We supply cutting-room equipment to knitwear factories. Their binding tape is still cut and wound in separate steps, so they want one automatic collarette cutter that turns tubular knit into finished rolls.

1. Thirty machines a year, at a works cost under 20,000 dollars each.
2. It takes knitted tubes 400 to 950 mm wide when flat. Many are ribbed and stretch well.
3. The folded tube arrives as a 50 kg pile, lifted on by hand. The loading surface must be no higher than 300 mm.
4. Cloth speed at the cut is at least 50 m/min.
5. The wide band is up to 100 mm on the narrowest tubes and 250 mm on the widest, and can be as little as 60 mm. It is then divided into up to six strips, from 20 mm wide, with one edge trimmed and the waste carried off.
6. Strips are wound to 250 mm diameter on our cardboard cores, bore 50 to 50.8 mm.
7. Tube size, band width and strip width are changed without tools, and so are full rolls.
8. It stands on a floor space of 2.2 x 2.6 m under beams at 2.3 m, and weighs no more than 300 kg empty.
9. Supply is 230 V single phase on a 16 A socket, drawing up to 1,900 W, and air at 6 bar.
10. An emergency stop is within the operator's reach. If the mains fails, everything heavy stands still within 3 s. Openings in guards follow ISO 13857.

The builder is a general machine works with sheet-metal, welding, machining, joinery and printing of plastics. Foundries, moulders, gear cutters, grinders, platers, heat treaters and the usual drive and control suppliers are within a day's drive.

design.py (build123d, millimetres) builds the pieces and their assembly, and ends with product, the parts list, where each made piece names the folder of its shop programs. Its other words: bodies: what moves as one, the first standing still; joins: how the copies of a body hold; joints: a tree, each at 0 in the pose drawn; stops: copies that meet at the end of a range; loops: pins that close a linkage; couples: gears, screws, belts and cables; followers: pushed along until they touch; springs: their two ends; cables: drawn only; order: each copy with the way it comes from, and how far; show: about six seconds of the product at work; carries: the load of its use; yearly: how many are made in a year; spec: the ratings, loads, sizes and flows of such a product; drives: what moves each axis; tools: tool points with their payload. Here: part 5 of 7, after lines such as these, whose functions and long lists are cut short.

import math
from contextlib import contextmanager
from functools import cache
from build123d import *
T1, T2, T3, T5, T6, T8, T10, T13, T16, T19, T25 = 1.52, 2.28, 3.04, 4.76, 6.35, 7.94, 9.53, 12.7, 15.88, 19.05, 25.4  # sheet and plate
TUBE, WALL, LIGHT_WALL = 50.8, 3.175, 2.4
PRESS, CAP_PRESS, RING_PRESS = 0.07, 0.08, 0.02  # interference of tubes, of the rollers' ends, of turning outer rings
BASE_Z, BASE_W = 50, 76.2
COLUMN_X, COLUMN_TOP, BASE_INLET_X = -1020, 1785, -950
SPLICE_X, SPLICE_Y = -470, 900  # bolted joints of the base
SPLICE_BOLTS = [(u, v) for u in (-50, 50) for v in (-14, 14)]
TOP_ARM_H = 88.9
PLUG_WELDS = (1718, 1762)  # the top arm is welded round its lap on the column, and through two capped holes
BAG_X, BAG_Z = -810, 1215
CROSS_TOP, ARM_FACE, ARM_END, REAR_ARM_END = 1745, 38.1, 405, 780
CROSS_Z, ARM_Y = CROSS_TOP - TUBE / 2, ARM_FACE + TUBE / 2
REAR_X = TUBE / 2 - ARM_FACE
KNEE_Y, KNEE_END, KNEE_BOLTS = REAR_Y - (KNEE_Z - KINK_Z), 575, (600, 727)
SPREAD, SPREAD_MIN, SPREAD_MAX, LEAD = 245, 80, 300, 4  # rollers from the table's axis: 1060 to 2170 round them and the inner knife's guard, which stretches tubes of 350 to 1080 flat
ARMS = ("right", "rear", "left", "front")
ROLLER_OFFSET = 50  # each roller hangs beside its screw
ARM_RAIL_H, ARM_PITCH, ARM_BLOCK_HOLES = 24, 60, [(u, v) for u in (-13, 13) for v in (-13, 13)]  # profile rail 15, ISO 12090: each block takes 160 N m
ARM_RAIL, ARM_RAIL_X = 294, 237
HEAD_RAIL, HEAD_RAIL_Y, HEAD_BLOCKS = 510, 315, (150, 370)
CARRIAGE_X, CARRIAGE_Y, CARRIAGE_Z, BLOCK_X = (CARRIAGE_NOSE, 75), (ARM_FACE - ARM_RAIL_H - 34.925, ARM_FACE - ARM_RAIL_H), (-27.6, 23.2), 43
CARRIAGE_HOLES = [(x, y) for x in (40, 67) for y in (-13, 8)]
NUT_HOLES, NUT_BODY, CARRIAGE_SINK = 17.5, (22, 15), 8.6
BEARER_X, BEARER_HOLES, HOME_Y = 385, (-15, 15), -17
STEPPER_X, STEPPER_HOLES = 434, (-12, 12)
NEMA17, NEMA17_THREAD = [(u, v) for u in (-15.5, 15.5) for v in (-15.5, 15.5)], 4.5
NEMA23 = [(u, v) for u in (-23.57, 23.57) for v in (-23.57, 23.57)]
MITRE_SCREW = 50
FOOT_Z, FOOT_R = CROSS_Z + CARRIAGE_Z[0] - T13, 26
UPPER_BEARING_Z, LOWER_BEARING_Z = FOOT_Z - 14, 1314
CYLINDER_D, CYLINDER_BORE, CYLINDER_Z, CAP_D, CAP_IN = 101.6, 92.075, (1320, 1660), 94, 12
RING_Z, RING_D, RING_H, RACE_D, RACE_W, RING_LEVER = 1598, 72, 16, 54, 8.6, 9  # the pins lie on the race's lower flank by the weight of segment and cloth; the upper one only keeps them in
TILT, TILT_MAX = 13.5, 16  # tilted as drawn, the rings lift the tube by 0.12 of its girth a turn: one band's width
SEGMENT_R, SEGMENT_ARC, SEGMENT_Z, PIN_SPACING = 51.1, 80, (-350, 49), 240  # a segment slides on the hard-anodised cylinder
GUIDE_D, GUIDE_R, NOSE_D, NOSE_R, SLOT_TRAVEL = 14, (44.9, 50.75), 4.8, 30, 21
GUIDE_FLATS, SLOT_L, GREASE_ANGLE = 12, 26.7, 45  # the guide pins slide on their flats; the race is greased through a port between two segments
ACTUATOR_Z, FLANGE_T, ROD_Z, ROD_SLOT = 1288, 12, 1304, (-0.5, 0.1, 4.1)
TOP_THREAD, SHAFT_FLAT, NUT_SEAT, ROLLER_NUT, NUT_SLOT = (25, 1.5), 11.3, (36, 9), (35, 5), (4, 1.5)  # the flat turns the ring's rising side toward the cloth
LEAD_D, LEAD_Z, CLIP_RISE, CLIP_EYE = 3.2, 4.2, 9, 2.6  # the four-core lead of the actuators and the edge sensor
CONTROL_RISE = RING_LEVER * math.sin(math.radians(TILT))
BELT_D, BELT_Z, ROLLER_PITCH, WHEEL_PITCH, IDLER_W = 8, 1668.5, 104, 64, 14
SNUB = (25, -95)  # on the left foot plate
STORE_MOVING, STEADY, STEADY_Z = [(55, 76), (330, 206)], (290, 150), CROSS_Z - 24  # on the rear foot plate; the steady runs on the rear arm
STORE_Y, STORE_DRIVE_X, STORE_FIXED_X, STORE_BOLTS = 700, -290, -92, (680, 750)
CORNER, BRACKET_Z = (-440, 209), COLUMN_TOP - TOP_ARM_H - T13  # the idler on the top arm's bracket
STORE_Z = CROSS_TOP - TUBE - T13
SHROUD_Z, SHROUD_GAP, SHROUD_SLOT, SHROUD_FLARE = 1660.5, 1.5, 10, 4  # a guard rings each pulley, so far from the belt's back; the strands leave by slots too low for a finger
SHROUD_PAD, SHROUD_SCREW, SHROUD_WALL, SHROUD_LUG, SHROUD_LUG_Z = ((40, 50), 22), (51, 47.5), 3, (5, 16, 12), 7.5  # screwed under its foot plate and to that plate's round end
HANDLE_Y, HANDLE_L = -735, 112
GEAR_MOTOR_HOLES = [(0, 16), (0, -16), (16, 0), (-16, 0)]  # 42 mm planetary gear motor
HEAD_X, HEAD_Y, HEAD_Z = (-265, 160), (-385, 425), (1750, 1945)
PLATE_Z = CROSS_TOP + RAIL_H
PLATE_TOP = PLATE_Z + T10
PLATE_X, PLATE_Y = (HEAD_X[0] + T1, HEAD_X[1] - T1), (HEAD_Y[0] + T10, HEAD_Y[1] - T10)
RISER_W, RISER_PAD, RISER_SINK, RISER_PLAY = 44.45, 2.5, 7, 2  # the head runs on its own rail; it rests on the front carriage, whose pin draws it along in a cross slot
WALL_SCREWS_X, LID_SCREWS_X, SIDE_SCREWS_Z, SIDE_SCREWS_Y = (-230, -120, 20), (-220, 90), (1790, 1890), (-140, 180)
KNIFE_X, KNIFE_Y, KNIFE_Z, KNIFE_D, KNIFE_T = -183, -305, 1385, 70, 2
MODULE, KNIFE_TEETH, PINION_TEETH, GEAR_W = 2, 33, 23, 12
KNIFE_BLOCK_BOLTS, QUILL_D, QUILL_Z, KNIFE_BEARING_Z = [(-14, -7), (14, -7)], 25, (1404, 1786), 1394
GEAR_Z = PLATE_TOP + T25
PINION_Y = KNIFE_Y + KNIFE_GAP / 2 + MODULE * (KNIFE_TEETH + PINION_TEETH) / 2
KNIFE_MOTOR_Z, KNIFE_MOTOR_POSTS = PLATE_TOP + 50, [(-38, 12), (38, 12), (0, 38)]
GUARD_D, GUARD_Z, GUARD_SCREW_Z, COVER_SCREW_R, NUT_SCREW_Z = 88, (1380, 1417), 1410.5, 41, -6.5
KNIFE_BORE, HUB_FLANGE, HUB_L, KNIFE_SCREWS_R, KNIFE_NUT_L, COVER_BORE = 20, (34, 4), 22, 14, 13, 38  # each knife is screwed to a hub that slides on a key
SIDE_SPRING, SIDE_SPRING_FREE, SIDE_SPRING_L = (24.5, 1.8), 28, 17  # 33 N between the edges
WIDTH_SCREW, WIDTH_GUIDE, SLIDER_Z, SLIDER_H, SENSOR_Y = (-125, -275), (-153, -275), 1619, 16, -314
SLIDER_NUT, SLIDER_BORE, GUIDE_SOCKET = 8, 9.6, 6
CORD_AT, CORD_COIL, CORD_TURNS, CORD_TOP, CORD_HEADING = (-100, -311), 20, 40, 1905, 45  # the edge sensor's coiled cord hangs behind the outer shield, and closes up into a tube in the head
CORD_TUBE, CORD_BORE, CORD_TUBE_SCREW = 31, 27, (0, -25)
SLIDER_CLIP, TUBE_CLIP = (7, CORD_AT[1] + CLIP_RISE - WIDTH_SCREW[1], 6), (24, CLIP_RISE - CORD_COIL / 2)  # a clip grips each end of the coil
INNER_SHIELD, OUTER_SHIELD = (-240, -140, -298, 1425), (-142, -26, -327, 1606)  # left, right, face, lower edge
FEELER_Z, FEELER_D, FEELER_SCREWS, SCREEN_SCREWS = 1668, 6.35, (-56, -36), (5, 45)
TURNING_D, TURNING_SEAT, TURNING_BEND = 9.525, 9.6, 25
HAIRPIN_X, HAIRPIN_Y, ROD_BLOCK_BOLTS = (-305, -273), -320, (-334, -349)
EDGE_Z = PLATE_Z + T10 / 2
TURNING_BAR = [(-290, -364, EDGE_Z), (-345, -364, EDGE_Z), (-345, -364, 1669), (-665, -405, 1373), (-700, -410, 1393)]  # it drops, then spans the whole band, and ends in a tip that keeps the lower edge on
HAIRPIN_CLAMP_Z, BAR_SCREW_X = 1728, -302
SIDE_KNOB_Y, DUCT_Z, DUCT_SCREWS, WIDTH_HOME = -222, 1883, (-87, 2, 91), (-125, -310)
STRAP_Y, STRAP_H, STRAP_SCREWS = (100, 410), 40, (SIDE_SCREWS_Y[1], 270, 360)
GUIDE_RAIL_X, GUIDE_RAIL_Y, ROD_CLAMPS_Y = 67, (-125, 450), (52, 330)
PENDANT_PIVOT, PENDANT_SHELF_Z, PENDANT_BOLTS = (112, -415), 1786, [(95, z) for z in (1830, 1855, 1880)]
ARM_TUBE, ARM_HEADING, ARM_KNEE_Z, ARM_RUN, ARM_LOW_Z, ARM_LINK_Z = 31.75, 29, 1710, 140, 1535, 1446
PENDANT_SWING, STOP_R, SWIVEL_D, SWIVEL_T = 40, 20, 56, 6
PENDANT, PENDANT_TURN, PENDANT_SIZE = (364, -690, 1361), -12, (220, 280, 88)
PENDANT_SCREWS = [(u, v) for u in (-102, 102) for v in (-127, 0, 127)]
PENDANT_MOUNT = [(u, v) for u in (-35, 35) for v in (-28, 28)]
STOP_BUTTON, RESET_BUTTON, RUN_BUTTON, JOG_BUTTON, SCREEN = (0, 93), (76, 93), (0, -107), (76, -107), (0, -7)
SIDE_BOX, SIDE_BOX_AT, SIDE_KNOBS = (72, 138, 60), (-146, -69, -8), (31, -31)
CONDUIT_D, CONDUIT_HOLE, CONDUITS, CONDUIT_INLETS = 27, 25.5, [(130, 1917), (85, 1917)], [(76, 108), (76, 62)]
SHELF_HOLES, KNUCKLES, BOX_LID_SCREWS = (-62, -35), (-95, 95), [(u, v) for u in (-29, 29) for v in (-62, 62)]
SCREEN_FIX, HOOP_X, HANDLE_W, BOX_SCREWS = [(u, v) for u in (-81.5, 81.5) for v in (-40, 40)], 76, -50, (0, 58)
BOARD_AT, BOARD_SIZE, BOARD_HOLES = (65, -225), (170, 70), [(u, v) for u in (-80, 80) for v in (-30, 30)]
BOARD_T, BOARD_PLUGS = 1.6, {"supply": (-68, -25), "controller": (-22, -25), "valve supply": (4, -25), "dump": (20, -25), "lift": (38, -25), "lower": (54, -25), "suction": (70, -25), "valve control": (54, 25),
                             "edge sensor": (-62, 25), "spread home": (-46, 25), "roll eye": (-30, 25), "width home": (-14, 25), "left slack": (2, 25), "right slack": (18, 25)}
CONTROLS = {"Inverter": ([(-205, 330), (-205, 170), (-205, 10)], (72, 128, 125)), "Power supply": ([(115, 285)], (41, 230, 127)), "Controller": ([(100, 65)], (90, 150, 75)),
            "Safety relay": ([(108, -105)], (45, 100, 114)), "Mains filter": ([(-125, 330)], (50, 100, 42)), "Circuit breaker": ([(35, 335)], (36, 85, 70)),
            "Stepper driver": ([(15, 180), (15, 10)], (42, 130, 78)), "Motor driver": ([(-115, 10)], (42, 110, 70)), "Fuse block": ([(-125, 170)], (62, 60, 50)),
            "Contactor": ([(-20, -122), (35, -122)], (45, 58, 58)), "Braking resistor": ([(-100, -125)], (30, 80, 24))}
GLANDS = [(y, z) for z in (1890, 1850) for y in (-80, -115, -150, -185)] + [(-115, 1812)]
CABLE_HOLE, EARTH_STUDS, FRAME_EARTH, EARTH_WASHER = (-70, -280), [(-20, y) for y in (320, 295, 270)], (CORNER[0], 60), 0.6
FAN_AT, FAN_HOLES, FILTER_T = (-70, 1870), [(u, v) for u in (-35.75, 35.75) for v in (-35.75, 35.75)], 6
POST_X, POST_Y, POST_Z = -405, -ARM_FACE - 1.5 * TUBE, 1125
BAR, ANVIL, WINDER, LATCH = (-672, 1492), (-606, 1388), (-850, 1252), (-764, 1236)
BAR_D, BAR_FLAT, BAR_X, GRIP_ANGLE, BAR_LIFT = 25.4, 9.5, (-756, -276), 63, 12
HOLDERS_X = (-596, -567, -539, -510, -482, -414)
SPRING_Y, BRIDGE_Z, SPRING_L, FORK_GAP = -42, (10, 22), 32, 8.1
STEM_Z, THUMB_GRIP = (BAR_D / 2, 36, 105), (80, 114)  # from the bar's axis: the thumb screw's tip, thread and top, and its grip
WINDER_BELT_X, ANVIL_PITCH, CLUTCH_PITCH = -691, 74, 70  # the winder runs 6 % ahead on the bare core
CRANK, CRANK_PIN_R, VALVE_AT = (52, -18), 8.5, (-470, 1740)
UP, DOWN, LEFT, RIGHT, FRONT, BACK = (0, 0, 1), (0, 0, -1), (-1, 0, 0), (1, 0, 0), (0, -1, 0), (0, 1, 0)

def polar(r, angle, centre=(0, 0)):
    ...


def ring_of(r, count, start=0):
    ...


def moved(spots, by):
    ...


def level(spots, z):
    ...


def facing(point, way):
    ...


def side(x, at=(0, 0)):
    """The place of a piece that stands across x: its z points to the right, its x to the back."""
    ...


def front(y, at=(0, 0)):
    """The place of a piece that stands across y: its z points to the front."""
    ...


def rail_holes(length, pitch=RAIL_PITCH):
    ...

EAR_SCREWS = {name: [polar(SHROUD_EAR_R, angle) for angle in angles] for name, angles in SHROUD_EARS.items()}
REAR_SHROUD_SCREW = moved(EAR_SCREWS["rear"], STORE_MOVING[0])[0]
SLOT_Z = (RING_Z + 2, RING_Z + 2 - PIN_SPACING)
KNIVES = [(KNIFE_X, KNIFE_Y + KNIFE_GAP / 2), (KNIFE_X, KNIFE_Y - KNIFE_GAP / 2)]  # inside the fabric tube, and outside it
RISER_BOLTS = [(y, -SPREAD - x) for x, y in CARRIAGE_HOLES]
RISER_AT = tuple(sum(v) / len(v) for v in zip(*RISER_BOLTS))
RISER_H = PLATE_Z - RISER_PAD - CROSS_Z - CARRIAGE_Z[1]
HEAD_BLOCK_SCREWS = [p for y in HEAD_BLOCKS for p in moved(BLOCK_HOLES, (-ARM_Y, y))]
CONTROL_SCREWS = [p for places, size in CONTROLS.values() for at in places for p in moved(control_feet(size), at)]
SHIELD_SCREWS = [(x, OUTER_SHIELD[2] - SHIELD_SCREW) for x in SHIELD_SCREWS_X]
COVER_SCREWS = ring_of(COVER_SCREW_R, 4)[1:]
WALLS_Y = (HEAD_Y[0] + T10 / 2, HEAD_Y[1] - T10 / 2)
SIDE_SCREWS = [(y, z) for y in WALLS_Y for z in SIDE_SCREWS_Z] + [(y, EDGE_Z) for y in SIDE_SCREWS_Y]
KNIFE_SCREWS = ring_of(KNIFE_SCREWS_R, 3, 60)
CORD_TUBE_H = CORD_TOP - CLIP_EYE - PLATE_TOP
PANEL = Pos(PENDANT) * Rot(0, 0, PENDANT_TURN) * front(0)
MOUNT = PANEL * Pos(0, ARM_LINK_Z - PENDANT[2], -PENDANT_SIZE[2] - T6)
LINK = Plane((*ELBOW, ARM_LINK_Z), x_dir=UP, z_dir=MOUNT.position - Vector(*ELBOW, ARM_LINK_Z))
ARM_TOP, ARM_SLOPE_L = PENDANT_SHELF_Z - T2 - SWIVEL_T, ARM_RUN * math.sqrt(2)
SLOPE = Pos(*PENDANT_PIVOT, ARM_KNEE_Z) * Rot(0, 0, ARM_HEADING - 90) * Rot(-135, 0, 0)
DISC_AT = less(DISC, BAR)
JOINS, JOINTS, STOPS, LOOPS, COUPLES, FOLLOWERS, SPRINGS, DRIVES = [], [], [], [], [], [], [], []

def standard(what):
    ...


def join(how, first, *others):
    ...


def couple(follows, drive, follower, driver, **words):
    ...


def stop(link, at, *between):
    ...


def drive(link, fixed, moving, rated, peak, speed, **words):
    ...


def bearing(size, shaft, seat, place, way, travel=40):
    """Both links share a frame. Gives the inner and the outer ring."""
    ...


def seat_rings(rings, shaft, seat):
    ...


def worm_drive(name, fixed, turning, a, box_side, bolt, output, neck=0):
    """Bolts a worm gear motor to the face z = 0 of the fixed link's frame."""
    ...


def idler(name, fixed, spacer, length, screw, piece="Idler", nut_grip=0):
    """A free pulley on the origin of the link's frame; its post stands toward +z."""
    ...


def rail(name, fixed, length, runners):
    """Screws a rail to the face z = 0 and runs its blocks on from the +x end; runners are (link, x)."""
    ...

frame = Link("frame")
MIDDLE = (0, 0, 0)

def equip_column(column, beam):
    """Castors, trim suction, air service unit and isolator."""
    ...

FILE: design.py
def build_cross():
    arms = [frame.at(Rot(0, 0, 90 * k)) for k in range(4)]
    travel = [SPREAD_MIN - SPREAD, SPREAD_MAX - SPREAD]
    slides = [arm.joint("spread" if name == "rear" else name + " carriage", "slide", (SPREAD, 0, CROSS_Z), RIGHT, range=travel) for arm, name in zip(arms, ARMS)]
    spindles = [arm.joint(name + " screw", "hinge", (0, 0, CROSS_Z), RIGHT) for arm, name in zip(arms, ARMS)]
    head = frame.joint("head", "slide", (-ARM_Y, HEAD_RAIL_Y, CROSS_TOP), FRONT, range=travel)
    along = Plane((0, 0, CROSS_Z), x_dir=UP, z_dir=RIGHT).location
    with frame.bench("cross", FRONT, 60):
        tubes = [arm.fit("Rear arm" if name == "rear" else "Cross arm", Pos(0, ARM_Y, CROSS_Z)) for arm, name in zip(arms, ARMS)]
        for k, tube in enumerate(tubes):
            join("weld", tube, tubes[k - 1])
        cap = frame.fit("Arm cap", side(-ARM_END - T6, (-ARM_Y, 0)), LEFT)
        join("weld", cap, tubes[2], top_arm := frame.fit("Top arm", Pos(0, -ARM_Y, COLUMN_TOP - TOP_ARM_H / 2), LEFT))
        join("weld", post := frame.fit("Post", Pos(POST_X, POST_Y, 0), FRONT), tubes[2], top_arm, frame.fit("Post foot", Pos(POST_X, POST_Y, POST_Z - T13), DOWN))
        join("weld", top_arm, frame.fit("Idler bracket", Pos(*CORNER, BRACKET_Z), DOWN), column := frame.fit("Column", Pos(COLUMN_X, 0, 0), BACK))
        join("weld", column, beam := frame.fit("Link beam", Pos(0, 0, BASE_Z), RIGHT), frame.fit("Bag arm", Pos(BAG_X, 0, BAG_Z), RIGHT))
        join("weld", beam, frame.fit("Splice plate", side(SPLICE_X - T10, (0, BASE_Z)), RIGHT))
        equip_column(column, beam)
        for z in PLUG_WELDS:
            frame.plug("Hole plug", top_arm, (COLUMN_X, -ARM_Y - TUBE / 2, z), FRONT, RIGHT)
        for arm, tube in zip(arms, tubes):
            arm.rivet_nuts(tube, UP, [(0, MITRE_SCREW, CROSS_TOP)])
            arm.rivet_nuts(tube, FRONT, [(BEARER_X + T13 / 2, ARM_FACE, CROSS_Z + z) for z in BEARER_HOLES])
        frame.plug("Arm plug", top_arm, (COLUMN_X - TUBE / 2, -ARM_Y, COLUMN_TOP - TOP_ARM_H / 2), LEFT, UP)
        frame.plug("Square plug", post, (POST_X, POST_Y, CROSS_TOP), UP, RIGHT)
        for k, end in ((0, ARM_END), (1, REAR_ARM_END), (3, ARM_END)):
            arms[k].plug("Square plug", tubes[k], (end, ARM_Y, CROSS_Z), RIGHT, UP)
        frame.at(Pos(*FRAME_EARTH, BRACKET_Z + T13) * Rot(0, 0, -90)).earth_stud()  # its seat is masked from the powder
        valve = frame.at(front(-ARM_Y - TUBE / 2, VALVE_AT))
        valve.fit("Valve")
        valve.screws("ISO4762 M3x30", UP, [(0, v, 26) for v in (-30, 30)])
        gears = frame.step([frame.add("Mitre gearbox", Pos(0, 0, CROSS_Z))] + [spindle.add("Mitre gear", along) for spindle in spindles], UP)[1:]
        frame.screws("ISO4762 M5x16", UP, level(ring_of(MITRE_SCREW, 4), CROSS_TOP + 3))
        screws, nuts = [], []
        for k, (arm, slide, spindle) in enumerate(zip(arms, slides, spindles)):
            hand = "Left-hand" if k % 2 else "Right-hand"
            seat = arm.at(front(ARM_FACE, (ARM_RAIL_X, CROSS_Z)))
            seat.fit("Arm rail", travel=20)
            seat.screws("ISO4762 M4x12", UP, [(x, 0, 7.7) for x in rail_holes(ARM_RAIL, ARM_PITCH)])
            slide.fit("Arm block", front(ARM_FACE, (SPREAD + BLOCK_X, CROSS_Z)), RIGHT, 135)
            carriage = slide.at(Pos(SPREAD, 0, CROSS_Z))
            stop(slide, travel[0], carriage.fit("Carriage", way=FRONT), tubes[k - 1])
            carriage.screws("ISO4762 M4x30", FRONT, [(BLOCK_X + u, CARRIAGE_Y[0] + CARRIAGE_SINK, v) for u, v in ARM_BLOCK_HOLES])
            screw, nut = arm.step([spindle.add(hand + " screw", along), carriage.add(hand + " nut", side(CARRIAGE_X[1]))], RIGHT, 320)
            screws, nuts = screws + [screw], nuts + [nut]
            carriage.screws("ISO4762 M4x12", RIGHT, [(CARRIAGE_X[1] + 4, 0, z) for z in (-NUT_HOLES, NUT_HOLES)])
            with arm.bench(ARMS[k] + " bearer", RIGHT, 36):
                bearer = arm.fit("Screw bearer", side(BEARER_X, (0, CROSS_Z)))
                join("press", bearer, arm.fit("Bush 10", facing((BEARER_X, 0, CROSS_Z), LEFT), LEFT, 16))
            low, high = (Vector(BEARER_X + T13 / 2, -25, CROSS_Z + z) for z in BEARER_HOLES)
            if ARMS[k] != "front":
                arm.fit("Cable clip", Pos(low) * front(0), FRONT, 20)
                low += Vector(FRONT)
            arm.screws("ISO4762 M5x80", FRONT, [low, high])
        arms[2].fit("Home switch", facing((BEARER_X + 3, HOME_Y, CROSS_Z), RIGHT), RIGHT, 26)
        arms[2].fit("Switch nut", facing((BEARER_X + T13, HOME_Y, CROSS_Z), RIGHT), RIGHT, 16)
        coupling = spindles[1].fit("Coupling", side(401, (0, CROSS_Z)), RIGHT, 20)
        with arms[1].bench("spread motor", RIGHT, 20):
            arms[1].fit("Stepper plate", side(STEPPER_X, (0, CROSS_Z)))
            face = Plane((STEPPER_X + T10, 0, CROSS_Z), x_dir=UP, z_dir=LEFT).location
            motor, shaft = arms[1].step([arms[1].add("Spread motor", face), spindles[1].add("Spread motor shaft", face)], RIGHT, 30)
            arms[1].at(face).screws("ISO4762 M4x16", DOWN, level(NEMA23, -5))
        arms[1].sleeves(5, BACK, heads := [(STEPPER_X + T10 / 2, ARM_Y + TUBE / 2, CROSS_Z + z) for z in STEPPER_HOLES], TUBE - WALL)
        arms[1].screws("ISO4762 M5x60", BACK, heads)
        join("clamp", coupling, screws[1], shaft)
        rail("Head rail", frame.at(Pos(-ARM_Y, HEAD_RAIL_Y, CROSS_TOP) * Rot(0, 0, 90)), HEAD_RAIL, [(head, y - HEAD_RAIL_Y) for y in HEAD_BLOCKS])
    frame.bolts("ISO4762 M8x30", LEFT, [(SPLICE_X - T10, u, BASE_Z + v) for u, v in SPLICE_BOLTS], 2 * T10)
    frame.bolts("ISO4762 M10x120", RIGHT, [(REAR_X + TUBE / 2, y, CROSS_Z) for y in KNEE_BOLTS], 2 * TUBE, (TUBE - WALL, TUBE - WALL))
    couple(spindles[1], slides[1], screws[1], nuts[1], ratio=360 / LEAD, unit=True)
    for k, before in ((0, 1), (2, 1), (3, 0)):
        couple(spindles[k], spindles[before], gears[k], gears[before], ratio=-1, unit=True)
        couple(slides[k], spindles[k], nuts[k], screws[k], ratio=(1 if k % 2 else -1) * LEAD / 360, unit=True)
    drive(slides[1], motor, shaft, 600, 900, 15)
    return slides, head


def pin_height(angle):
    """Where a follower pin lies on the lower flank of the tilted race, at 0, 90, 180 or 270 degrees from its high side."""
    tilt = math.radians(TILT)
    flank = lambda x: (x + RING_LEVER) * math.tan(tilt) - RACE_W / 2 / math.cos(tilt)
    edge = (RING_D / 2 - 0.3 + RING_LEVER) * math.cos(tilt) + RACE_W / 2 * math.sin(tilt) - RING_LEVER
    return RING_Z + {0: flank(edge) + NOSE_D / 2, 180: flank(-NOSE_R - 0.3) + NOSE_D / 2}.get(angle, flank(0) + NOSE_D / 2 / math.cos(tilt))


def build_roller(name, foot):
    fixed = foot.at(Rot(0, 0, -90))
    roller = fixed.joint(name + " roller", "hinge", MIDDLE, DOWN)
    stroke = fixed.joint(name + " stroke", "slide", (0, 0, ROD_Z), UP, range=[round(RING_LEVER * math.sin(math.radians(a)) - CONTROL_RISE, 2) for a in (0, TILT_MAX)])
    ring = fixed.joint(name + " ring", "hinge", (-RING_LEVER, 0, RING_Z), FRONT, range=[-TILT, TILT_MAX - TILT]).at(Pos(-RING_LEVER, 0, RING_Z) * Rot(0, -TILT, 0) * Pos(RING_LEVER, 0, 0))
    LOOPS.append({"between": [stroke.body, ring.body], "type": "slot", "at": ring.point(MIDDLE), "axis": fixed.way(FRONT), "along": fixed.way(RIGHT)})
    lifts = {angle: roller.joint(f"{name} segment {angle // 90 + 1}", "slide", (0, 0, pin_height(angle)), UP, range=[round(SLOT_Z[0] + way * SLOT_TRAVEL / 2 - pin_height(angle), 2) for way in (-1, 1)])
             .at(Pos(0, 0, pin_height(angle)) * Rot(0, 0, angle)) for angle in range(0, 360, 90)}
    with fixed.bench(name + " roller", DOWN, 40):
        shaft = fixed.fit("Roller shaft", Pos(0, 0, RING_Z))
        race = ring.step([ring.add("Tilting ring")], (math.sin(math.radians(TILT)), 0, math.cos(math.radians(TILT))), 110)[0]
        join("press", race, ring.dowel("4x50", (-RING_LEVER, 25, 0), FRONT))
        with fixed.bench(name + " roller cap", DOWN, 40):
            cap = roller.fit("Roller cap", Pos(0, 0, CYLINDER_Z[0]))
            seat_rings(bearing("6005", fixed, roller, Pos(0, 0, LOWER_BEARING_Z), DOWN), shaft, cap)
        with fixed.bench(name + " actuator", DOWN, 320):
            join("press", fixed.fit("Actuator flange", Pos(0, 0, ACTUATOR_Z)), fixed.fit("Lead grommet", facing((28, 0, ACTUATOR_Z + LEAD_Z), RIGHT), RIGHT, 20))
            motor, plunger = fixed.step([fixed.add("Stroke actuator", Pos(0, 0, ACTUATOR_Z)), stroke.add("Stroke plunger", Pos(0, 0, ACTUATOR_Z))], DOWN, 30)
            fixed.screws("ISO4762 M3x16", UP, level(NEMA17, ACTUATOR_Z + FLANGE_T))
            stroke.fit("Control rod", Pos(0, 0, ROD_Z), UP, 15)
        join("press", race, ring.dowel("4x50", (0, 25, 0), FRONT))
        with fixed.bench(name + " roller body", UP, 460):
            cylinder = roller.fit("Slotted cylinder", Pos(0, 0, CYLINDER_Z[0]))
            roller.set_screw("ISO4026 M6x6", GREASE_ANGLE, CYLINDER_D / 2 - 6.2, RING_Z)
            for lift in lifts.values():
                for z, out in ((0, 90), (-PIN_SPACING, -70)):
                    lift.fit("Guide pin", Plane((0, 0, z), x_dir=UP, z_dir=RIGHT).location, [(-20, 0, 0), (0, 0, out)])
                join("glue", lift.fit("Segment", way=RIGHT), lift.fit("Segment cover", way=RIGHT))
                lift.screws("ISO7380 M6x12", RIGHT, [(SEGMENT_R + T3, 0, -PIN_SPACING)])
        with fixed.bench(name + " roller pulley", UP, 45):
            pulley = roller.fit("Roller pulley", Pos(0, 0, CYLINDER_Z[1]))
            seat_rings(bearing("6005", fixed, roller, Pos(0, 0, UPPER_BEARING_Z), UP), shaft, pulley)
        join("press", cylinder, cap, pulley)
        for lift in lifts.values():  # backed out by 7, each follower pin holds its guide pin while the cylinder goes over the ring; now it is screwed home
            pair = [lift.fit("Follower pin", facing(MIDDLE, RIGHT), RIGHT, 35), race]
            FOLLOWERS.append({"joint": lift.body, "between": pair, "pushed": True})  # the race drives the pin up and down
            next(joint for joint in JOINTS if joint["name"] == lift.body)["holds_by"] = pair
        fixed.fit("Support washer", Pos(0, 0, FOOT_Z - 2), UP, 15)
    fixed.fit("Roller nut", Pos(0, 0, FOOT_Z + T13 - NUT_SEAT[1]), UP, 20)
    drive(stroke, motor, plunger, 200, 260, 5)
    return roller, pulley


def build_steady(foot):
    """The rear foot plate's long arm leans on the rear arm, which takes the belt's moment off the runner block."""
    post = foot.at(Pos(*STEADY, 0))
    wheel = post.joint("steady", "hinge", MIDDLE, UP)
    with foot.bench("rear foot plate", DOWN):
        foot.fit("Rear foot plate", Pos(0, 0, FOOT_Z))
        post.fit("Spacer 3", Pos(0, 0, FOOT_Z + T13), UP, 15)
        bearing("608", post, wheel, Pos(0, 0, STEADY_Z), UP, 15)
        post.screws("ISO7380 M8x20", UP, [(0, 0, STEADY_Z + 7)])


def fit_guard(name, link, screws):
    link.fit(name, way=DOWN, travel=45)
    link.screws("ISO4762 M4x30", DOWN, level(screws, SHROUD_Z))

def build_feed(slides):
    rollers, idlers = [], []
    for name, slide in zip(ARMS, slides):
        foot, carriage = slide.at(Pos(SPREAD, -ROLLER_OFFSET, 0)), slide.at(Pos(SPREAD, 0, FOOT_Z))
        if name == "rear":
            build_steady(foot)
        else:
            foot.fit("Left foot plate" if name == "left" else "Foot plate", Pos(0, 0, FOOT_Z), DOWN)
        carriage.screws("ISO10642 M5x20", DOWN, [(x, y, 0) for x, y in CARRIAGE_HOLES if name != "right" or x != GUIDE_RAIL_X])
        if name == "right":
            build_edge_guide(carriage.at(Pos(GUIDE_RAIL_X, 0, 0)))
        fit_guard({"rear": "Rear roller guard", "left": "Left roller guard"}.get(name, "Roller guard"), foot, [REAR_SHROUD_SCREW if name == "rear" else SHROUD_SCREW])
        foot.screws("ISO4762 M4x12", LEFT, [(-FOOT_R - SHROUD_LUG[0], 0, FOOT_Z + SHROUD_LUG_Z)])
        rollers.append(build_roller(name, foot))
        for k, at in enumerate({"rear": STORE_MOVING, "left": [SNUB]}.get(name, [])):
            idlers.append((*idler(f"{name} idler {k + 1}", foot.at(Pos(*at, BELT_Z)), "Spacer 7", 7.3, "ISO4762 M8x25"), True))
    seat = frame.at(Pos(STORE_DRIVE_X, STORE_Y, STORE_Z + T13) * Rot(0, 0, 90))
    output = seat.joint("main drive", "hinge", MIDDLE, DOWN)
    frame.fit("Store plate", Pos(STORE_DRIVE_X, STORE_Y, STORE_Z), DOWN)
    frame.sleeves(8, UP, heads := [(-ARM_Y, y, CROSS_TOP) for y in STORE_BOLTS], TUBE - WALL)
    frame.screws("ISO4762 M8x60", UP, heads)
    motor, shaft = worm_drive("Main", seat, output, 50, UP, "ISO4762 M8x100", "Main drive shaft")
    output = output.at(Pos(0, 0, BELT_Z - STORE_Z - T13))
    pinion = output.fit("Drive pulley", way=DOWN)
    output.set_screw("ISO4026 M6x10", 90, 12.5, -15)
    idlers.append((*idler("store idler", frame.at(Pos(STORE_FIXED_X, STORE_Y, BELT_Z)), "Spacer 9", 9.5, "ISO4762 M8x25"), False))
    idlers.append((*idler("corner idler", frame.at(Pos(*CORNER, BELT_Z)), "Spacer 11", 11.4, "ISO4762 M8x30"), False))
    fit_guard("Moving idler guard", slides[1].at(Pos(SPREAD, -ROLLER_OFFSET, 0) * Pos(*STORE_MOVING[1], 0)), EAR_SCREWS["moving"])
    for x in (STORE_FIXED_X, STORE_DRIVE_X):
        fit_guard("Store guard", frame.at(Pos(x, STORE_Y, 0)), EAR_SCREWS["store"])
    fit_guard("Corner idler guard", frame.at(Pos(*CORNER, 0)), EAR_SCREWS["corner"])
    # The belt is threaded through the guards, and its ends are welded on the long strand behind the top arm.
    belt = frame.wind("Main belt", Pos(0, 0, BELT_Z))
    lead, lead_pulley = rollers[3]
    for link, pulley in rollers[:3] + [(output, pinion)]:
        couple(link, lead, pulley, lead_pulley, belt=belt)
    for link, pulley, outside in idlers:
        couple(link, lead, pulley, lead_pulley, belt=belt, crossed=outside)
    drive(lead, motor, shaft, 10, 11.5, 1030)  # what the belt carries at 190 N; it slips before the motor stalls


def build_edge_guide(rail_top):
    rail_top.fit("Guide rail", way=DOWN)
    rail_top.screws("ISO10642 M5x40", DOWN, [(0, y, -T19) for x, y in CARRIAGE_HOLES if x == GUIDE_RAIL_X])
    for y, name in zip(ROD_CLAMPS_Y, ("Rod clamp", "Stop clamp")):  # each slides along the rail once its lever is loosened
        clamp = rail_top.at(Pos(0, y - T19 / 2, -T19 / 2))
        body = clamp.fit(name, front(T19 / 2), BACK, GUIDE_RAIL_Y[1] - y + 25)
        clamp.fit("Clamp lever", Plane((T19 / 2 + 16, 0, 0), x_dir=DOWN, z_dir=RIGHT).location, RIGHT, 20)
        if name == "Rod clamp":
            join("glue", body, clamp.fit("Guide rod", Pos(0, 0, -12), DOWN, 40))
        else:
            clamp.fit("Stop knob", facing((0, 0, -44), DOWN), DOWN, 30)


def build_knives(head):
    head.fit("Knife block", Pos(KNIFE_X, KNIFE_Y, PLATE_TOP))
    for name, shield in (("Inner shield", INNER_SHIELD), ("Outer shield", OUTER_SHIELD)):
        head.fit(name, Plane((0, shield[2], PLATE_Z), x_dir=LEFT, z_dir=BACK).location, DOWN, 20)
    head.screws("ISO4762 M6x25", DOWN, level(moved(KNIFE_BLOCK_BOLTS, (KNIFE_X, KNIFE_Y)), PLATE_Z - T2))
    head.screws("ISO4762 M5x10", DOWN, level(SHIELD_SCREWS, PLATE_Z - T2))
    knives = []
    for name, at, inner in zip(("knives", "outer knife"), KNIVES, (True, False)):
        quill = head.at(Pos(*at, 0) * Rot(0, 0, 90))
        knife = quill.joint(name, "hinge", MIDDLE, UP)
        tube = quill.fit("Knife tube", Pos(0, 0, KNIFE_Z), DOWN, 35)
        hood = quill.at(Rot(0, 0, 180 * inner))
        join("press", tube, "Knife block-1", guard := hood.fit("Knife guard", Pos(0, 0, KNIFE_Z), DOWN, 20))
        hood.set_screw("ISO4026 M5x25", 180, (QUILL_D + PRESS) / 2, GUARD_SCREW_Z)
        with quill.bench(name + " shaft", [(0, 0, -441), (-60, 0, 0)]):
            shaft = knife.fit("Knife shaft", Pos(0, 0, KNIFE_Z))
            seat_rings(bearing("6002", knife, quill, Pos(0, 0, KNIFE_BEARING_Z), DOWN), shaft, guard)
            knife.fit("Knife key", Pos(0, 0, KNIFE_Z), RIGHT, 10)
        seat_rings(bearing("6002", knife, quill, Pos(0, 0, GEAR_Z - 9), UP), shaft, "Knife block-1")
        gear = knife.fit("Knife gear", Pos(0, 0, GEAR_Z), UP, 30)
        knife.set_screw("ISO4026 M5x8", 0, 6.5, GEAR_Z + 19)
        knives.append((knife, gear, hood))
    (inner, first, _), (outer, second, _) = knives
    # The outer hub is clamped against its shaft's shoulder. The inner one floats on its key, 1 down and 2 up, and its spring presses
    # its knife up against the outer knife's face; it stands in its shaft's body
    spring_z = KNIFE_Z - KNIFE_T - HUB_FLANGE[1] - SIDE_SPRING_L
    for knife, top, flip, nut_z in ((outer, KNIFE_Z + KNIFE_T, Pos(0, 0, -KNIFE_T), KNIFE_Z + KNIFE_T - HUB_L), (inner, KNIFE_Z, Rot(180, 0, 0), spring_z)):
        with knife.bench(knife.body + " hub", DOWN, 45):
            knife.fit("Knife hub", Pos(0, 0, top))
            knife.fit("Main knife", Pos(0, 0, top) * flip, UP, 10)
            knife.screws("ISO7380 M3x6", UP, level(KNIFE_SCREWS, top))
        if knife is inner:
            SPRINGS.append({"copy": knife.fit("Side spring", Pos(0, 0, nut_z), DOWN, 35), "from": [knife.body, knife.point((0, 0, nut_z))], "to": [knife.body, knife.point((0, 0, nut_z + SIDE_SPRING_L))]})
        knife.fit("Knife nut", Pos(0, 0, nut_z), DOWN, 25)
        knife.set_screw("ISO4026 M5x6", 90, 6, nut_z + NUT_SCREW_Z)  # a brass tip spares the thread
    for (_, _, hood), name, z in zip(knives, ("Knife skirt", "Knife cover"), (GUARD_Z[0], GUARD_Z[0] - T3)):
        hood.fit(name, Pos(0, 0, z), DOWN, 40)
        hood.screws("ISO7380 M3x12", DOWN, level(COVER_SCREWS, GUARD_Z[0] - T3), 75)
    seat = head.at(Pos(KNIFE_X, PINION_Y, 0))
    output = seat.joint("knife drive", "hinge", MIDDLE, UP)
    seat.fit_all("Spacer 50", [Pos(*at, PLATE_TOP) for at in KNIFE_MOTOR_POSTS])
    with seat.bench("knife motor", UP, 30):
        seat.fit("Knife motor plate", Pos(0, 0, KNIFE_MOTOR_Z))
        face = Plane((0, 0, KNIFE_MOTOR_Z + T3), x_dir=BACK, z_dir=DOWN).location
        motor, shaft = seat.step([seat.add("Knife motor", face), output.add("Knife motor shaft", face)], UP, 30)
        seat.screws("ISO4762 M4x10", DOWN, level(GEAR_MOTOR_HOLES, KNIFE_MOTOR_Z))
        pinion = output.fit("Knife pinion", Pos(0, 0, GEAR_Z) * Rot(0, 0, 90), DOWN, 25)
        output.set_screw("ISO4026 M4x8", 90, 3, GEAR_Z + 18)
    seat.screws("ISO4762 M5x60", UP, level(KNIFE_MOTOR_POSTS, KNIFE_MOTOR_Z + T3))
    couple(outer, inner, second, first, ratio=-1)
    couple(output, inner, pinion, first, ratio=-KNIFE_TEETH / PINION_TEETH)
    drive(inner, motor, shaft, 1.1, 2.3, 1750)


CORD_PLACE = Pos(*CORD_AT, 0) * Rot(0, 0, CORD_HEADING)


def build_width(head):
    post = head.at(Pos(*WIDTH_SCREW, 0))
    slider = post.joint("width", "slide", (0, 0, SLIDER_Z), UP, range=[GUARD_Z[1] - SLIDER_Z, PLATE_Z - 4 - SLIDER_H - SLIDER_Z])
    spindle = post.joint("width screw", "hinge", MIDDLE, UP)
    head.fit("Width guide", Pos(*WIDTH_GUIDE, PLATE_Z), DOWN, 15)
    head.fit("Home switch", Pos(*WIDTH_HOME, PLATE_Z + 12.5), UP, 26)
    head.fit("Switch nut", Pos(*WIDTH_HOME, PLATE_TOP), UP, 30)
    motor, screw = post.step([post.add("Width motor", facing((0, 0, PLATE_TOP), DOWN)), spindle.add("Width screw", facing((0, 0, PLATE_TOP), DOWN))], UP, 370)
    post.washed_screws("ISO4762 M3x14", DOWN, level(NEMA17, PLATE_Z), 0.8)
    tube = head.at(CORD_PLACE * Pos(0, 0, PLATE_TOP))
    tube.fit("Cord tube")
    tube.screws("ISO4762 M4x12", UP, [(*CORD_TUBE_SCREW, SHROUD_WALL)])
    tube.fit("Cable clip", Pos(*TUBE_CLIP, CORD_TUBE_H) * Rot(0, 0, 180), UP, 20)
    tube.screws("TAPPING 3.5x13", UP, [(*TUBE_CLIP, CORD_TUBE_H + 1)])
    with post.bench("width slider", DOWN, 250):
        slider.fit("Width slider", Pos(0, 0, SLIDER_Z))
        nut = slider.fit("Width nut", Pos(0, 0, SLIDER_Z + SLIDER_H))
        slider.screws("ISO4762 M3x14", UP, [(0, v, SLIDER_Z + SLIDER_H + 3.5) for v in (-SLIDER_NUT, SLIDER_NUT)])
        slider.fit("Edge sensor", Pos(0, SENSOR_Y - WIDTH_SCREW[1], SLIDER_Z), DOWN)
        slider.screws("ISO4762 M4x30", UP, [(0, SENSOR_Y - WIDTH_SCREW[1], SLIDER_Z + SLIDER_H)])
        clip = slider.at(Pos(0, 0, SLIDER_Z) * Plane(SLIDER_CLIP, x_dir=UP, z_dir=RIGHT).location)
        clip.fit("Cable clip", travel=20)
        clip.screws("ISO7380 M5x12", UP, [(0, 0, 1)])
    couple(spindle, slider, screw, nut, ratio=-180, unit=True)
    drive(slider, motor, screw, 200, 300, 20)


def build_head(head, carriage):
    foot = CROSS_Z + CARRIAGE_Z[1]
    riser = carriage.fit("Riser", Pos(*RISER_AT, foot))
    carriage.screws("ISO4762 M5x16", UP, level(RISER_BOLTS, foot + RISER_H - RISER_SINK))
    join("press", riser, carriage.dowel("12x26", (*RISER_AT, foot), UP))
    carriage.fit(standard("NYLON M12"), Pos(*RISER_AT, foot + RISER_H), UP, 15)
    LOOPS.append({"between": [head.body, carriage.body], "type": "slot", "at": [*RISER_AT, EDGE_Z], "axis": list(UP), "along": list(RIGHT)})
    with head.bench("head plate", UP, 380):
        head.plug("Cable bush", head.fit("Head plate", Pos(0, 0, PLATE_Z)), (*CABLE_HOLE, PLATE_TOP), UP, RIGHT)
        build_width(head)
    head.washed_screws("ISO4762 M3x14", UP, level(HEAD_BLOCK_SCREWS, PLATE_TOP), 0.8)
    build_knives(head)
    for name, (places, _) in CONTROLS.items():
        head.fit_all(name, [Pos(*at, PLATE_TOP) for at in places])
    head.screws("ISO4762 M4x10", UP, level(CONTROL_SCREWS, PLATE_TOP + 2))
    for at in EARTH_STUDS:
        head.at(Pos(*at, PLATE_TOP)).earth_stud()
    head.fit_all("Board spacer", [Pos(*at, PLATE_TOP) for at in moved(BOARD_HOLES, BOARD_AT)])
    head.fit("Interface board", Pos(*BOARD_AT, PLATE_TOP + 8))
    head.screws("ISO4762 M3x16", UP, level(moved(BOARD_HOLES, BOARD_AT), PLATE_TOP + 8 + BOARD_T))
    with head.bench("front wall", FRONT):
        head.fit("Front wall", front(PLATE_Y[0], (0, HEAD_Z[0])))
        for at in CONDUITS:
            head.at(front(HEAD_Y[0], at)).panel_part("Conduit fitting", (0, 0), T10, "Conduit nut")
    with head.bench("rear wall", UP, 200):
        head.fit("Rear wall", front(HEAD_Y[1], (0, HEAD_Z[0])))
        fan = head.at(front(PLATE_Y[1], FAN_AT))
        fan.fit("Fan")
        fan.screws("ISO4762 M4x30", UP, level(FAN_HOLES, 25))
        fan.fit("Fan filter", Pos(0, 0, -T10) * Rot(180, 0, 0), DOWN, 20)
        fan.screws("ISO7380 M4x10", DOWN, level(FAN_HOLES, -T10 - FILTER_T))
    for way, y in ((FRONT, HEAD_Y[0]), (BACK, HEAD_Y[1])):
        head.screws("ISO10642 M5x20", way, [(x, y, EDGE_Z) for x in WALL_SCREWS_X])
    with head.bench("left panel", LEFT, 20):
        head.fit("Left panel", side(HEAD_X[0], (0, HEAD_Z[0])))
        for at in GLANDS:
            head.at(facing((HEAD_X[0], *at), LEFT)).panel_part("Gland", (0, 0), T1, "Gland nut")
    with head.bench("right panel", RIGHT, 40):
        head.fit("Right panel", side(PLATE_X[1], (0, HEAD_Z[0])))
        head.fit("Cable duct", Pos(PLATE_X[1] - 12.5, 0, DUCT_Z), LEFT)
        head.screws("TAPPING 3.5x9.5", RIGHT, [(HEAD_X[1], y, DUCT_Z) for y in DUCT_SCREWS])
    for way, x, spots in ((LEFT, HEAD_X[0], SIDE_SCREWS), (RIGHT, HEAD_X[1], SIDE_SCREWS[:-1])):
        head.screws("ISO7380 M4x10", way, [(x, *at) for at in spots])
    head.fit("Panel strap", side(HEAD_X[1], (0, HEAD_Z[0])), RIGHT, 20)
    head.screws("ISO4762 M4x12", RIGHT, [(HEAD_X[1] + T3, y, EDGE_Z) for y in STRAP_SCREWS])
    head.fit("Side knob", facing((HEAD_X[1], SIDE_KNOB_Y, EDGE_Z), RIGHT), RIGHT, 15)
    head.fit("Lid", Pos(0, 0, HEAD_Z[1] - T1))
    head.screws("ISO7380 M4x10", UP, [(x, y, HEAD_Z[1]) for x in LID_SCREWS_X for y in WALLS_Y])
    feelers = head.at(Pos(0, OUTER_SHIELD[2] - T13 / 2, FEELER_Z))
    with head.bench("feelers", FRONT):
        join("glue", feelers.fit("Feeler bar"), feelers.fit("Long feeler", way=DOWN, travel=22), feelers.fit("Short feeler", way=DOWN, travel=22))
    feelers.screws("ISO7380 M5x12", BACK, [(x, T13 / 2 + T2, 0) for x in FEELER_SCREWS])
    feelers.fit("Clear screen", front(-T13 / 2), FRONT)
    feelers.screws("ISO7380 M5x12", FRONT, [(x, -T13 / 2 - T3, 0) for x in SCREEN_SCREWS])
    with head.bench("rod block", LEFT, 20):
        guide = head.fit("Band guide", Pos(HAIRPIN_X[0], HAIRPIN_Y, EDGE_Z))
        head.fit("Hairpin clamp", Pos(0, HAIRPIN_Y, HAIRPIN_CLAMP_Z), UP, 65)
        head.fit("Hairpin knob", facing((HAIRPIN_X[0] - FEELER_D / 2 - 12, HAIRPIN_Y, HAIRPIN_CLAMP_Z), LEFT), LEFT, 20)  # no taller than the clamp, so it keeps off the band
        join("glue", head.fit("Rod block", Pos(HEAD_X[0], 0, EDGE_Z), UP, 22), guide)
        head.fit("Turning bar", Pos(TURNING_BAR[0]), LEFT, 30)  # it turns and slides in the block once its lever is loosened
        post = head.at(Pos(BAR_SCREW_X, TURNING_BAR[0][1], EDGE_Z))
        post.fit("Clamp lever", Pos(0, 0, TURNING_D / 2 + 16) * Rot(0, 0, -90), UP, 20)  # its arm points to the front
    head.screws("ISO4762 M5x60", LEFT, [(HEAD_X[0] - TUBE, y, EDGE_Z) for y in ROD_BLOCK_BOLTS])


def build_pendant(head):
    swivel = head.joint("pendant", "hinge", (*PENDANT_PIVOT, PENDANT_SHELF_Z), UP, range=[-PENDANT_SWING, 0], holds_by=["Nylon washer M12-2", "Pendant shelf-1"])
    with head.bench("pendant bracket", FRONT):
        join("weld", head.fit("Pendant back plate", front(HEAD_Y[0], (PENDANT_BOLTS[0][0], PENDANT_SHELF_Z))), head.fit("Pendant shelf", Pos(*PENDANT_PIVOT, PENDANT_SHELF_Z), FRONT))
    head.screws("ISO4762 M6x16", FRONT, [(x, HEAD_Y[0] - T8, z) for x, z in PENDANT_BOLTS])
    pivot, panel = swivel.at(Pos(*PENDANT_PIVOT, 0)), swivel.at(PANEL)
    w, h, deep = PENDANT_SIZE
    with head.bench("pendant", [(0, 0, -30), (0, -120, 0)]):
        arm = pivot.at(Rot(0, 0, ARM_HEADING - 90))
        chain = [pivot.fit("Pendant pivot", Pos(0, 0, ARM_TOP)), arm.fit("Upper arm tube", Pos(0, 0, ARM_KNEE_Z), DOWN), swivel.fit("Sloping arm tube", SLOPE, DOWN),
                 arm.fit("Lower arm tube", Pos(0, ARM_RUN, ARM_KNEE_Z - ARM_RUN), DOWN), arm.fit("Arm neck", Pos(0, ARM_RUN, ARM_LINK_Z), DOWN), swivel.fit("Pendant link", LINK.location, DOWN),
                 swivel.at(MOUNT).fit("Pendant mount")]
        for first, second in zip(chain, chain[1:]):
            join("weld", first, second)
        join("press", chain[0], pin := pivot.dowel("8x16", (*polar(STOP_R, 270), ARM_TOP), UP))
        for end in (-PENDANT_SWING, 0):
            stop(swivel, end, pin, "Pendant shelf-1")
        pivot.fit("Friction disc", Pos(0, 0, PENDANT_SHELF_Z - T2))
        panel.fit("Pendant case")
        for at in CONDUIT_INLETS:
            panel.at(facing((*at, -deep), DOWN)).panel_part("Conduit fitting", (0, 0), 4, "Conduit nut")
        panel.screws("ISO4762 M5x10", UP, level(moved(PENDANT_MOUNT, (0, ARM_LINK_Z - PENDANT[2])), 4 - deep))
        panel.fit("Handle", Plane((0, -h / 2, HANDLE_W), x_dir=RIGHT, z_dir=FRONT).location, FRONT)
        panel.screws("ISO4762 M6x16", BACK, [(u, 4 - h / 2, HANDLE_W) for u in (-HANDLE_L / 2, HANDLE_L / 2)])
        panel.fit("Pendant hoop", Pos(0, h / 2, -20), BACK)
        panel.screws("ISO4762 M5x12", FRONT, [(u, h / 2 - 4, -20) for u in (-HOOP_X, HOOP_X)])
        with panel.bench("knob box", LEFT):
            box = panel.at(Pos(SIDE_BOX_AT))
            box.fit("Knob box")
            with box.bench("knob box lid", UP, 45):
                box.fit("Knob box lid", Pos(0, 0, -T3))
                for v in SIDE_KNOBS:
                    box.panel_part("Selector", (0, v), T3)
            box.screws("TAPPING 3.5x13", UP, level(BOX_LID_SCREWS, 0))
        panel.screws("TAPPING 3.5x16", RIGHT, [(4 - w / 2, SIDE_BOX_AT[1] + v, -38) for v in BOX_SCREWS])
        with panel.bench("pendant face", UP, 60):
            panel.fit("Pendant face", Pos(0, 0, -T3))
            join("glue", *panel.step([panel.add("Touch panel", Pos(*SCREEN)), panel.add("Display", Pos(*SCREEN))], UP))
            panel.screws("ISO4762 M3x8", DOWN, level(moved(SCREEN_FIX, SCREEN), -T3))
            for name, at, cap_z in (("Stop", STOP_BUTTON, 14), ("Reset", RESET_BUTTON, 8), ("Run", RUN_BUTTON, 0), ("Jog", JOG_BUTTON, 0)):
                panel.panel_part(name + " button", at, T3)
                if cap_z:
                    panel.fit(name + " cap", Pos(*at, cap_z))
        panel.screws("TAPPING 3.5x13", UP, level(PENDANT_SCREWS, 0))
    pivot.fit(standard("NYLON M12"), Pos(0, 0, PENDANT_SHELF_Z + T8), UP, 22)
    pivot.fit(standard("ISO7040 M12"), Pos(0, 0, PENDANT_SHELF_Z + T8 + 2.5), UP, 20)
    return swivel


WINDER_WHEELS = [(ANVIL, ANVIL_PITCH / 2), (WINDER, CLUTCH_PITCH / 2)]


def build_holder(k, bar):
    # The holder slides along the bar once its thumb screw is loosened, and its sprung fork rocks on the bar; both stand in the bar's body
    holder = bar.at(side(HOLDERS_X[k], BAR))
    disc = holder.joint(f"disc {k + 1}", "hinge", (*DISC_AT, 0), UP)
    with holder.bench(f"holder {k + 1}", UP, BAR_X[1] - HOLDERS_X[k] + 15):
        first = holder.fit("Tapped fork cheek", Pos(0, 0, -FORK_GAP / 2 - T3))
        bridge = holder.fit("Fork bridge", Pos(SPRING_Y, BRIDGE_Z[0], -T8 / 2))
        holder.fit("Holder", Pos(0, 0, -T8 / 2))
        join("weld", bridge, first, holder.fit("Fork cheek", Pos(0, 0, FORK_GAP / 2)))
        with holder.bench(f"disc {k + 1}", FRONT, 70):  # with its one screw out, a disc drops from the fork while the holder stays on the bar
            blade = disc.fit("Crush disc", Pos(*DISC_AT, 0))
            join("press", blade, bearing("698", holder, disc, Pos(*DISC_AT, -3), UP, 10)[1])
            for way in (UP, DOWN):
                holder.fit("Disc bush", facing((*DISC_AT, 3 * way[2]), way), way, 10)
        holder.screws("ISO10642 M4x16", UP, [(*DISC_AT, FORK_GAP / 2 + T3)])
        post = holder.at(facing((SPRING_Y, BRIDGE_Z[1], 0), BACK))
        SPRINGS.append({"copy": post.fit("Knife spring"), "from": [bar.body, post.point(MIDDLE)], "to": [bar.body, post.point((0, 0, SPRING_L))]})
        post.fit("Spring cap", Pos(0, 0, SPRING_L))
        join("press", *post.screws("ISO4762 M5x70", UP, [(0, 0, SPRING_L + 14)]), post.fit("Spring knob", Pos(0, 0, SPRING_L + 14.5), UP, 10))
    stem = holder.at(facing(MIDDLE, (*polar(1, GRIP_ANGLE), 0)))
    join("press", stem.fit("Thumb screw", travel=25), stem.fit("Thumb grip", Pos(0, 0, THUMB_GRIP[0]), UP, 30))
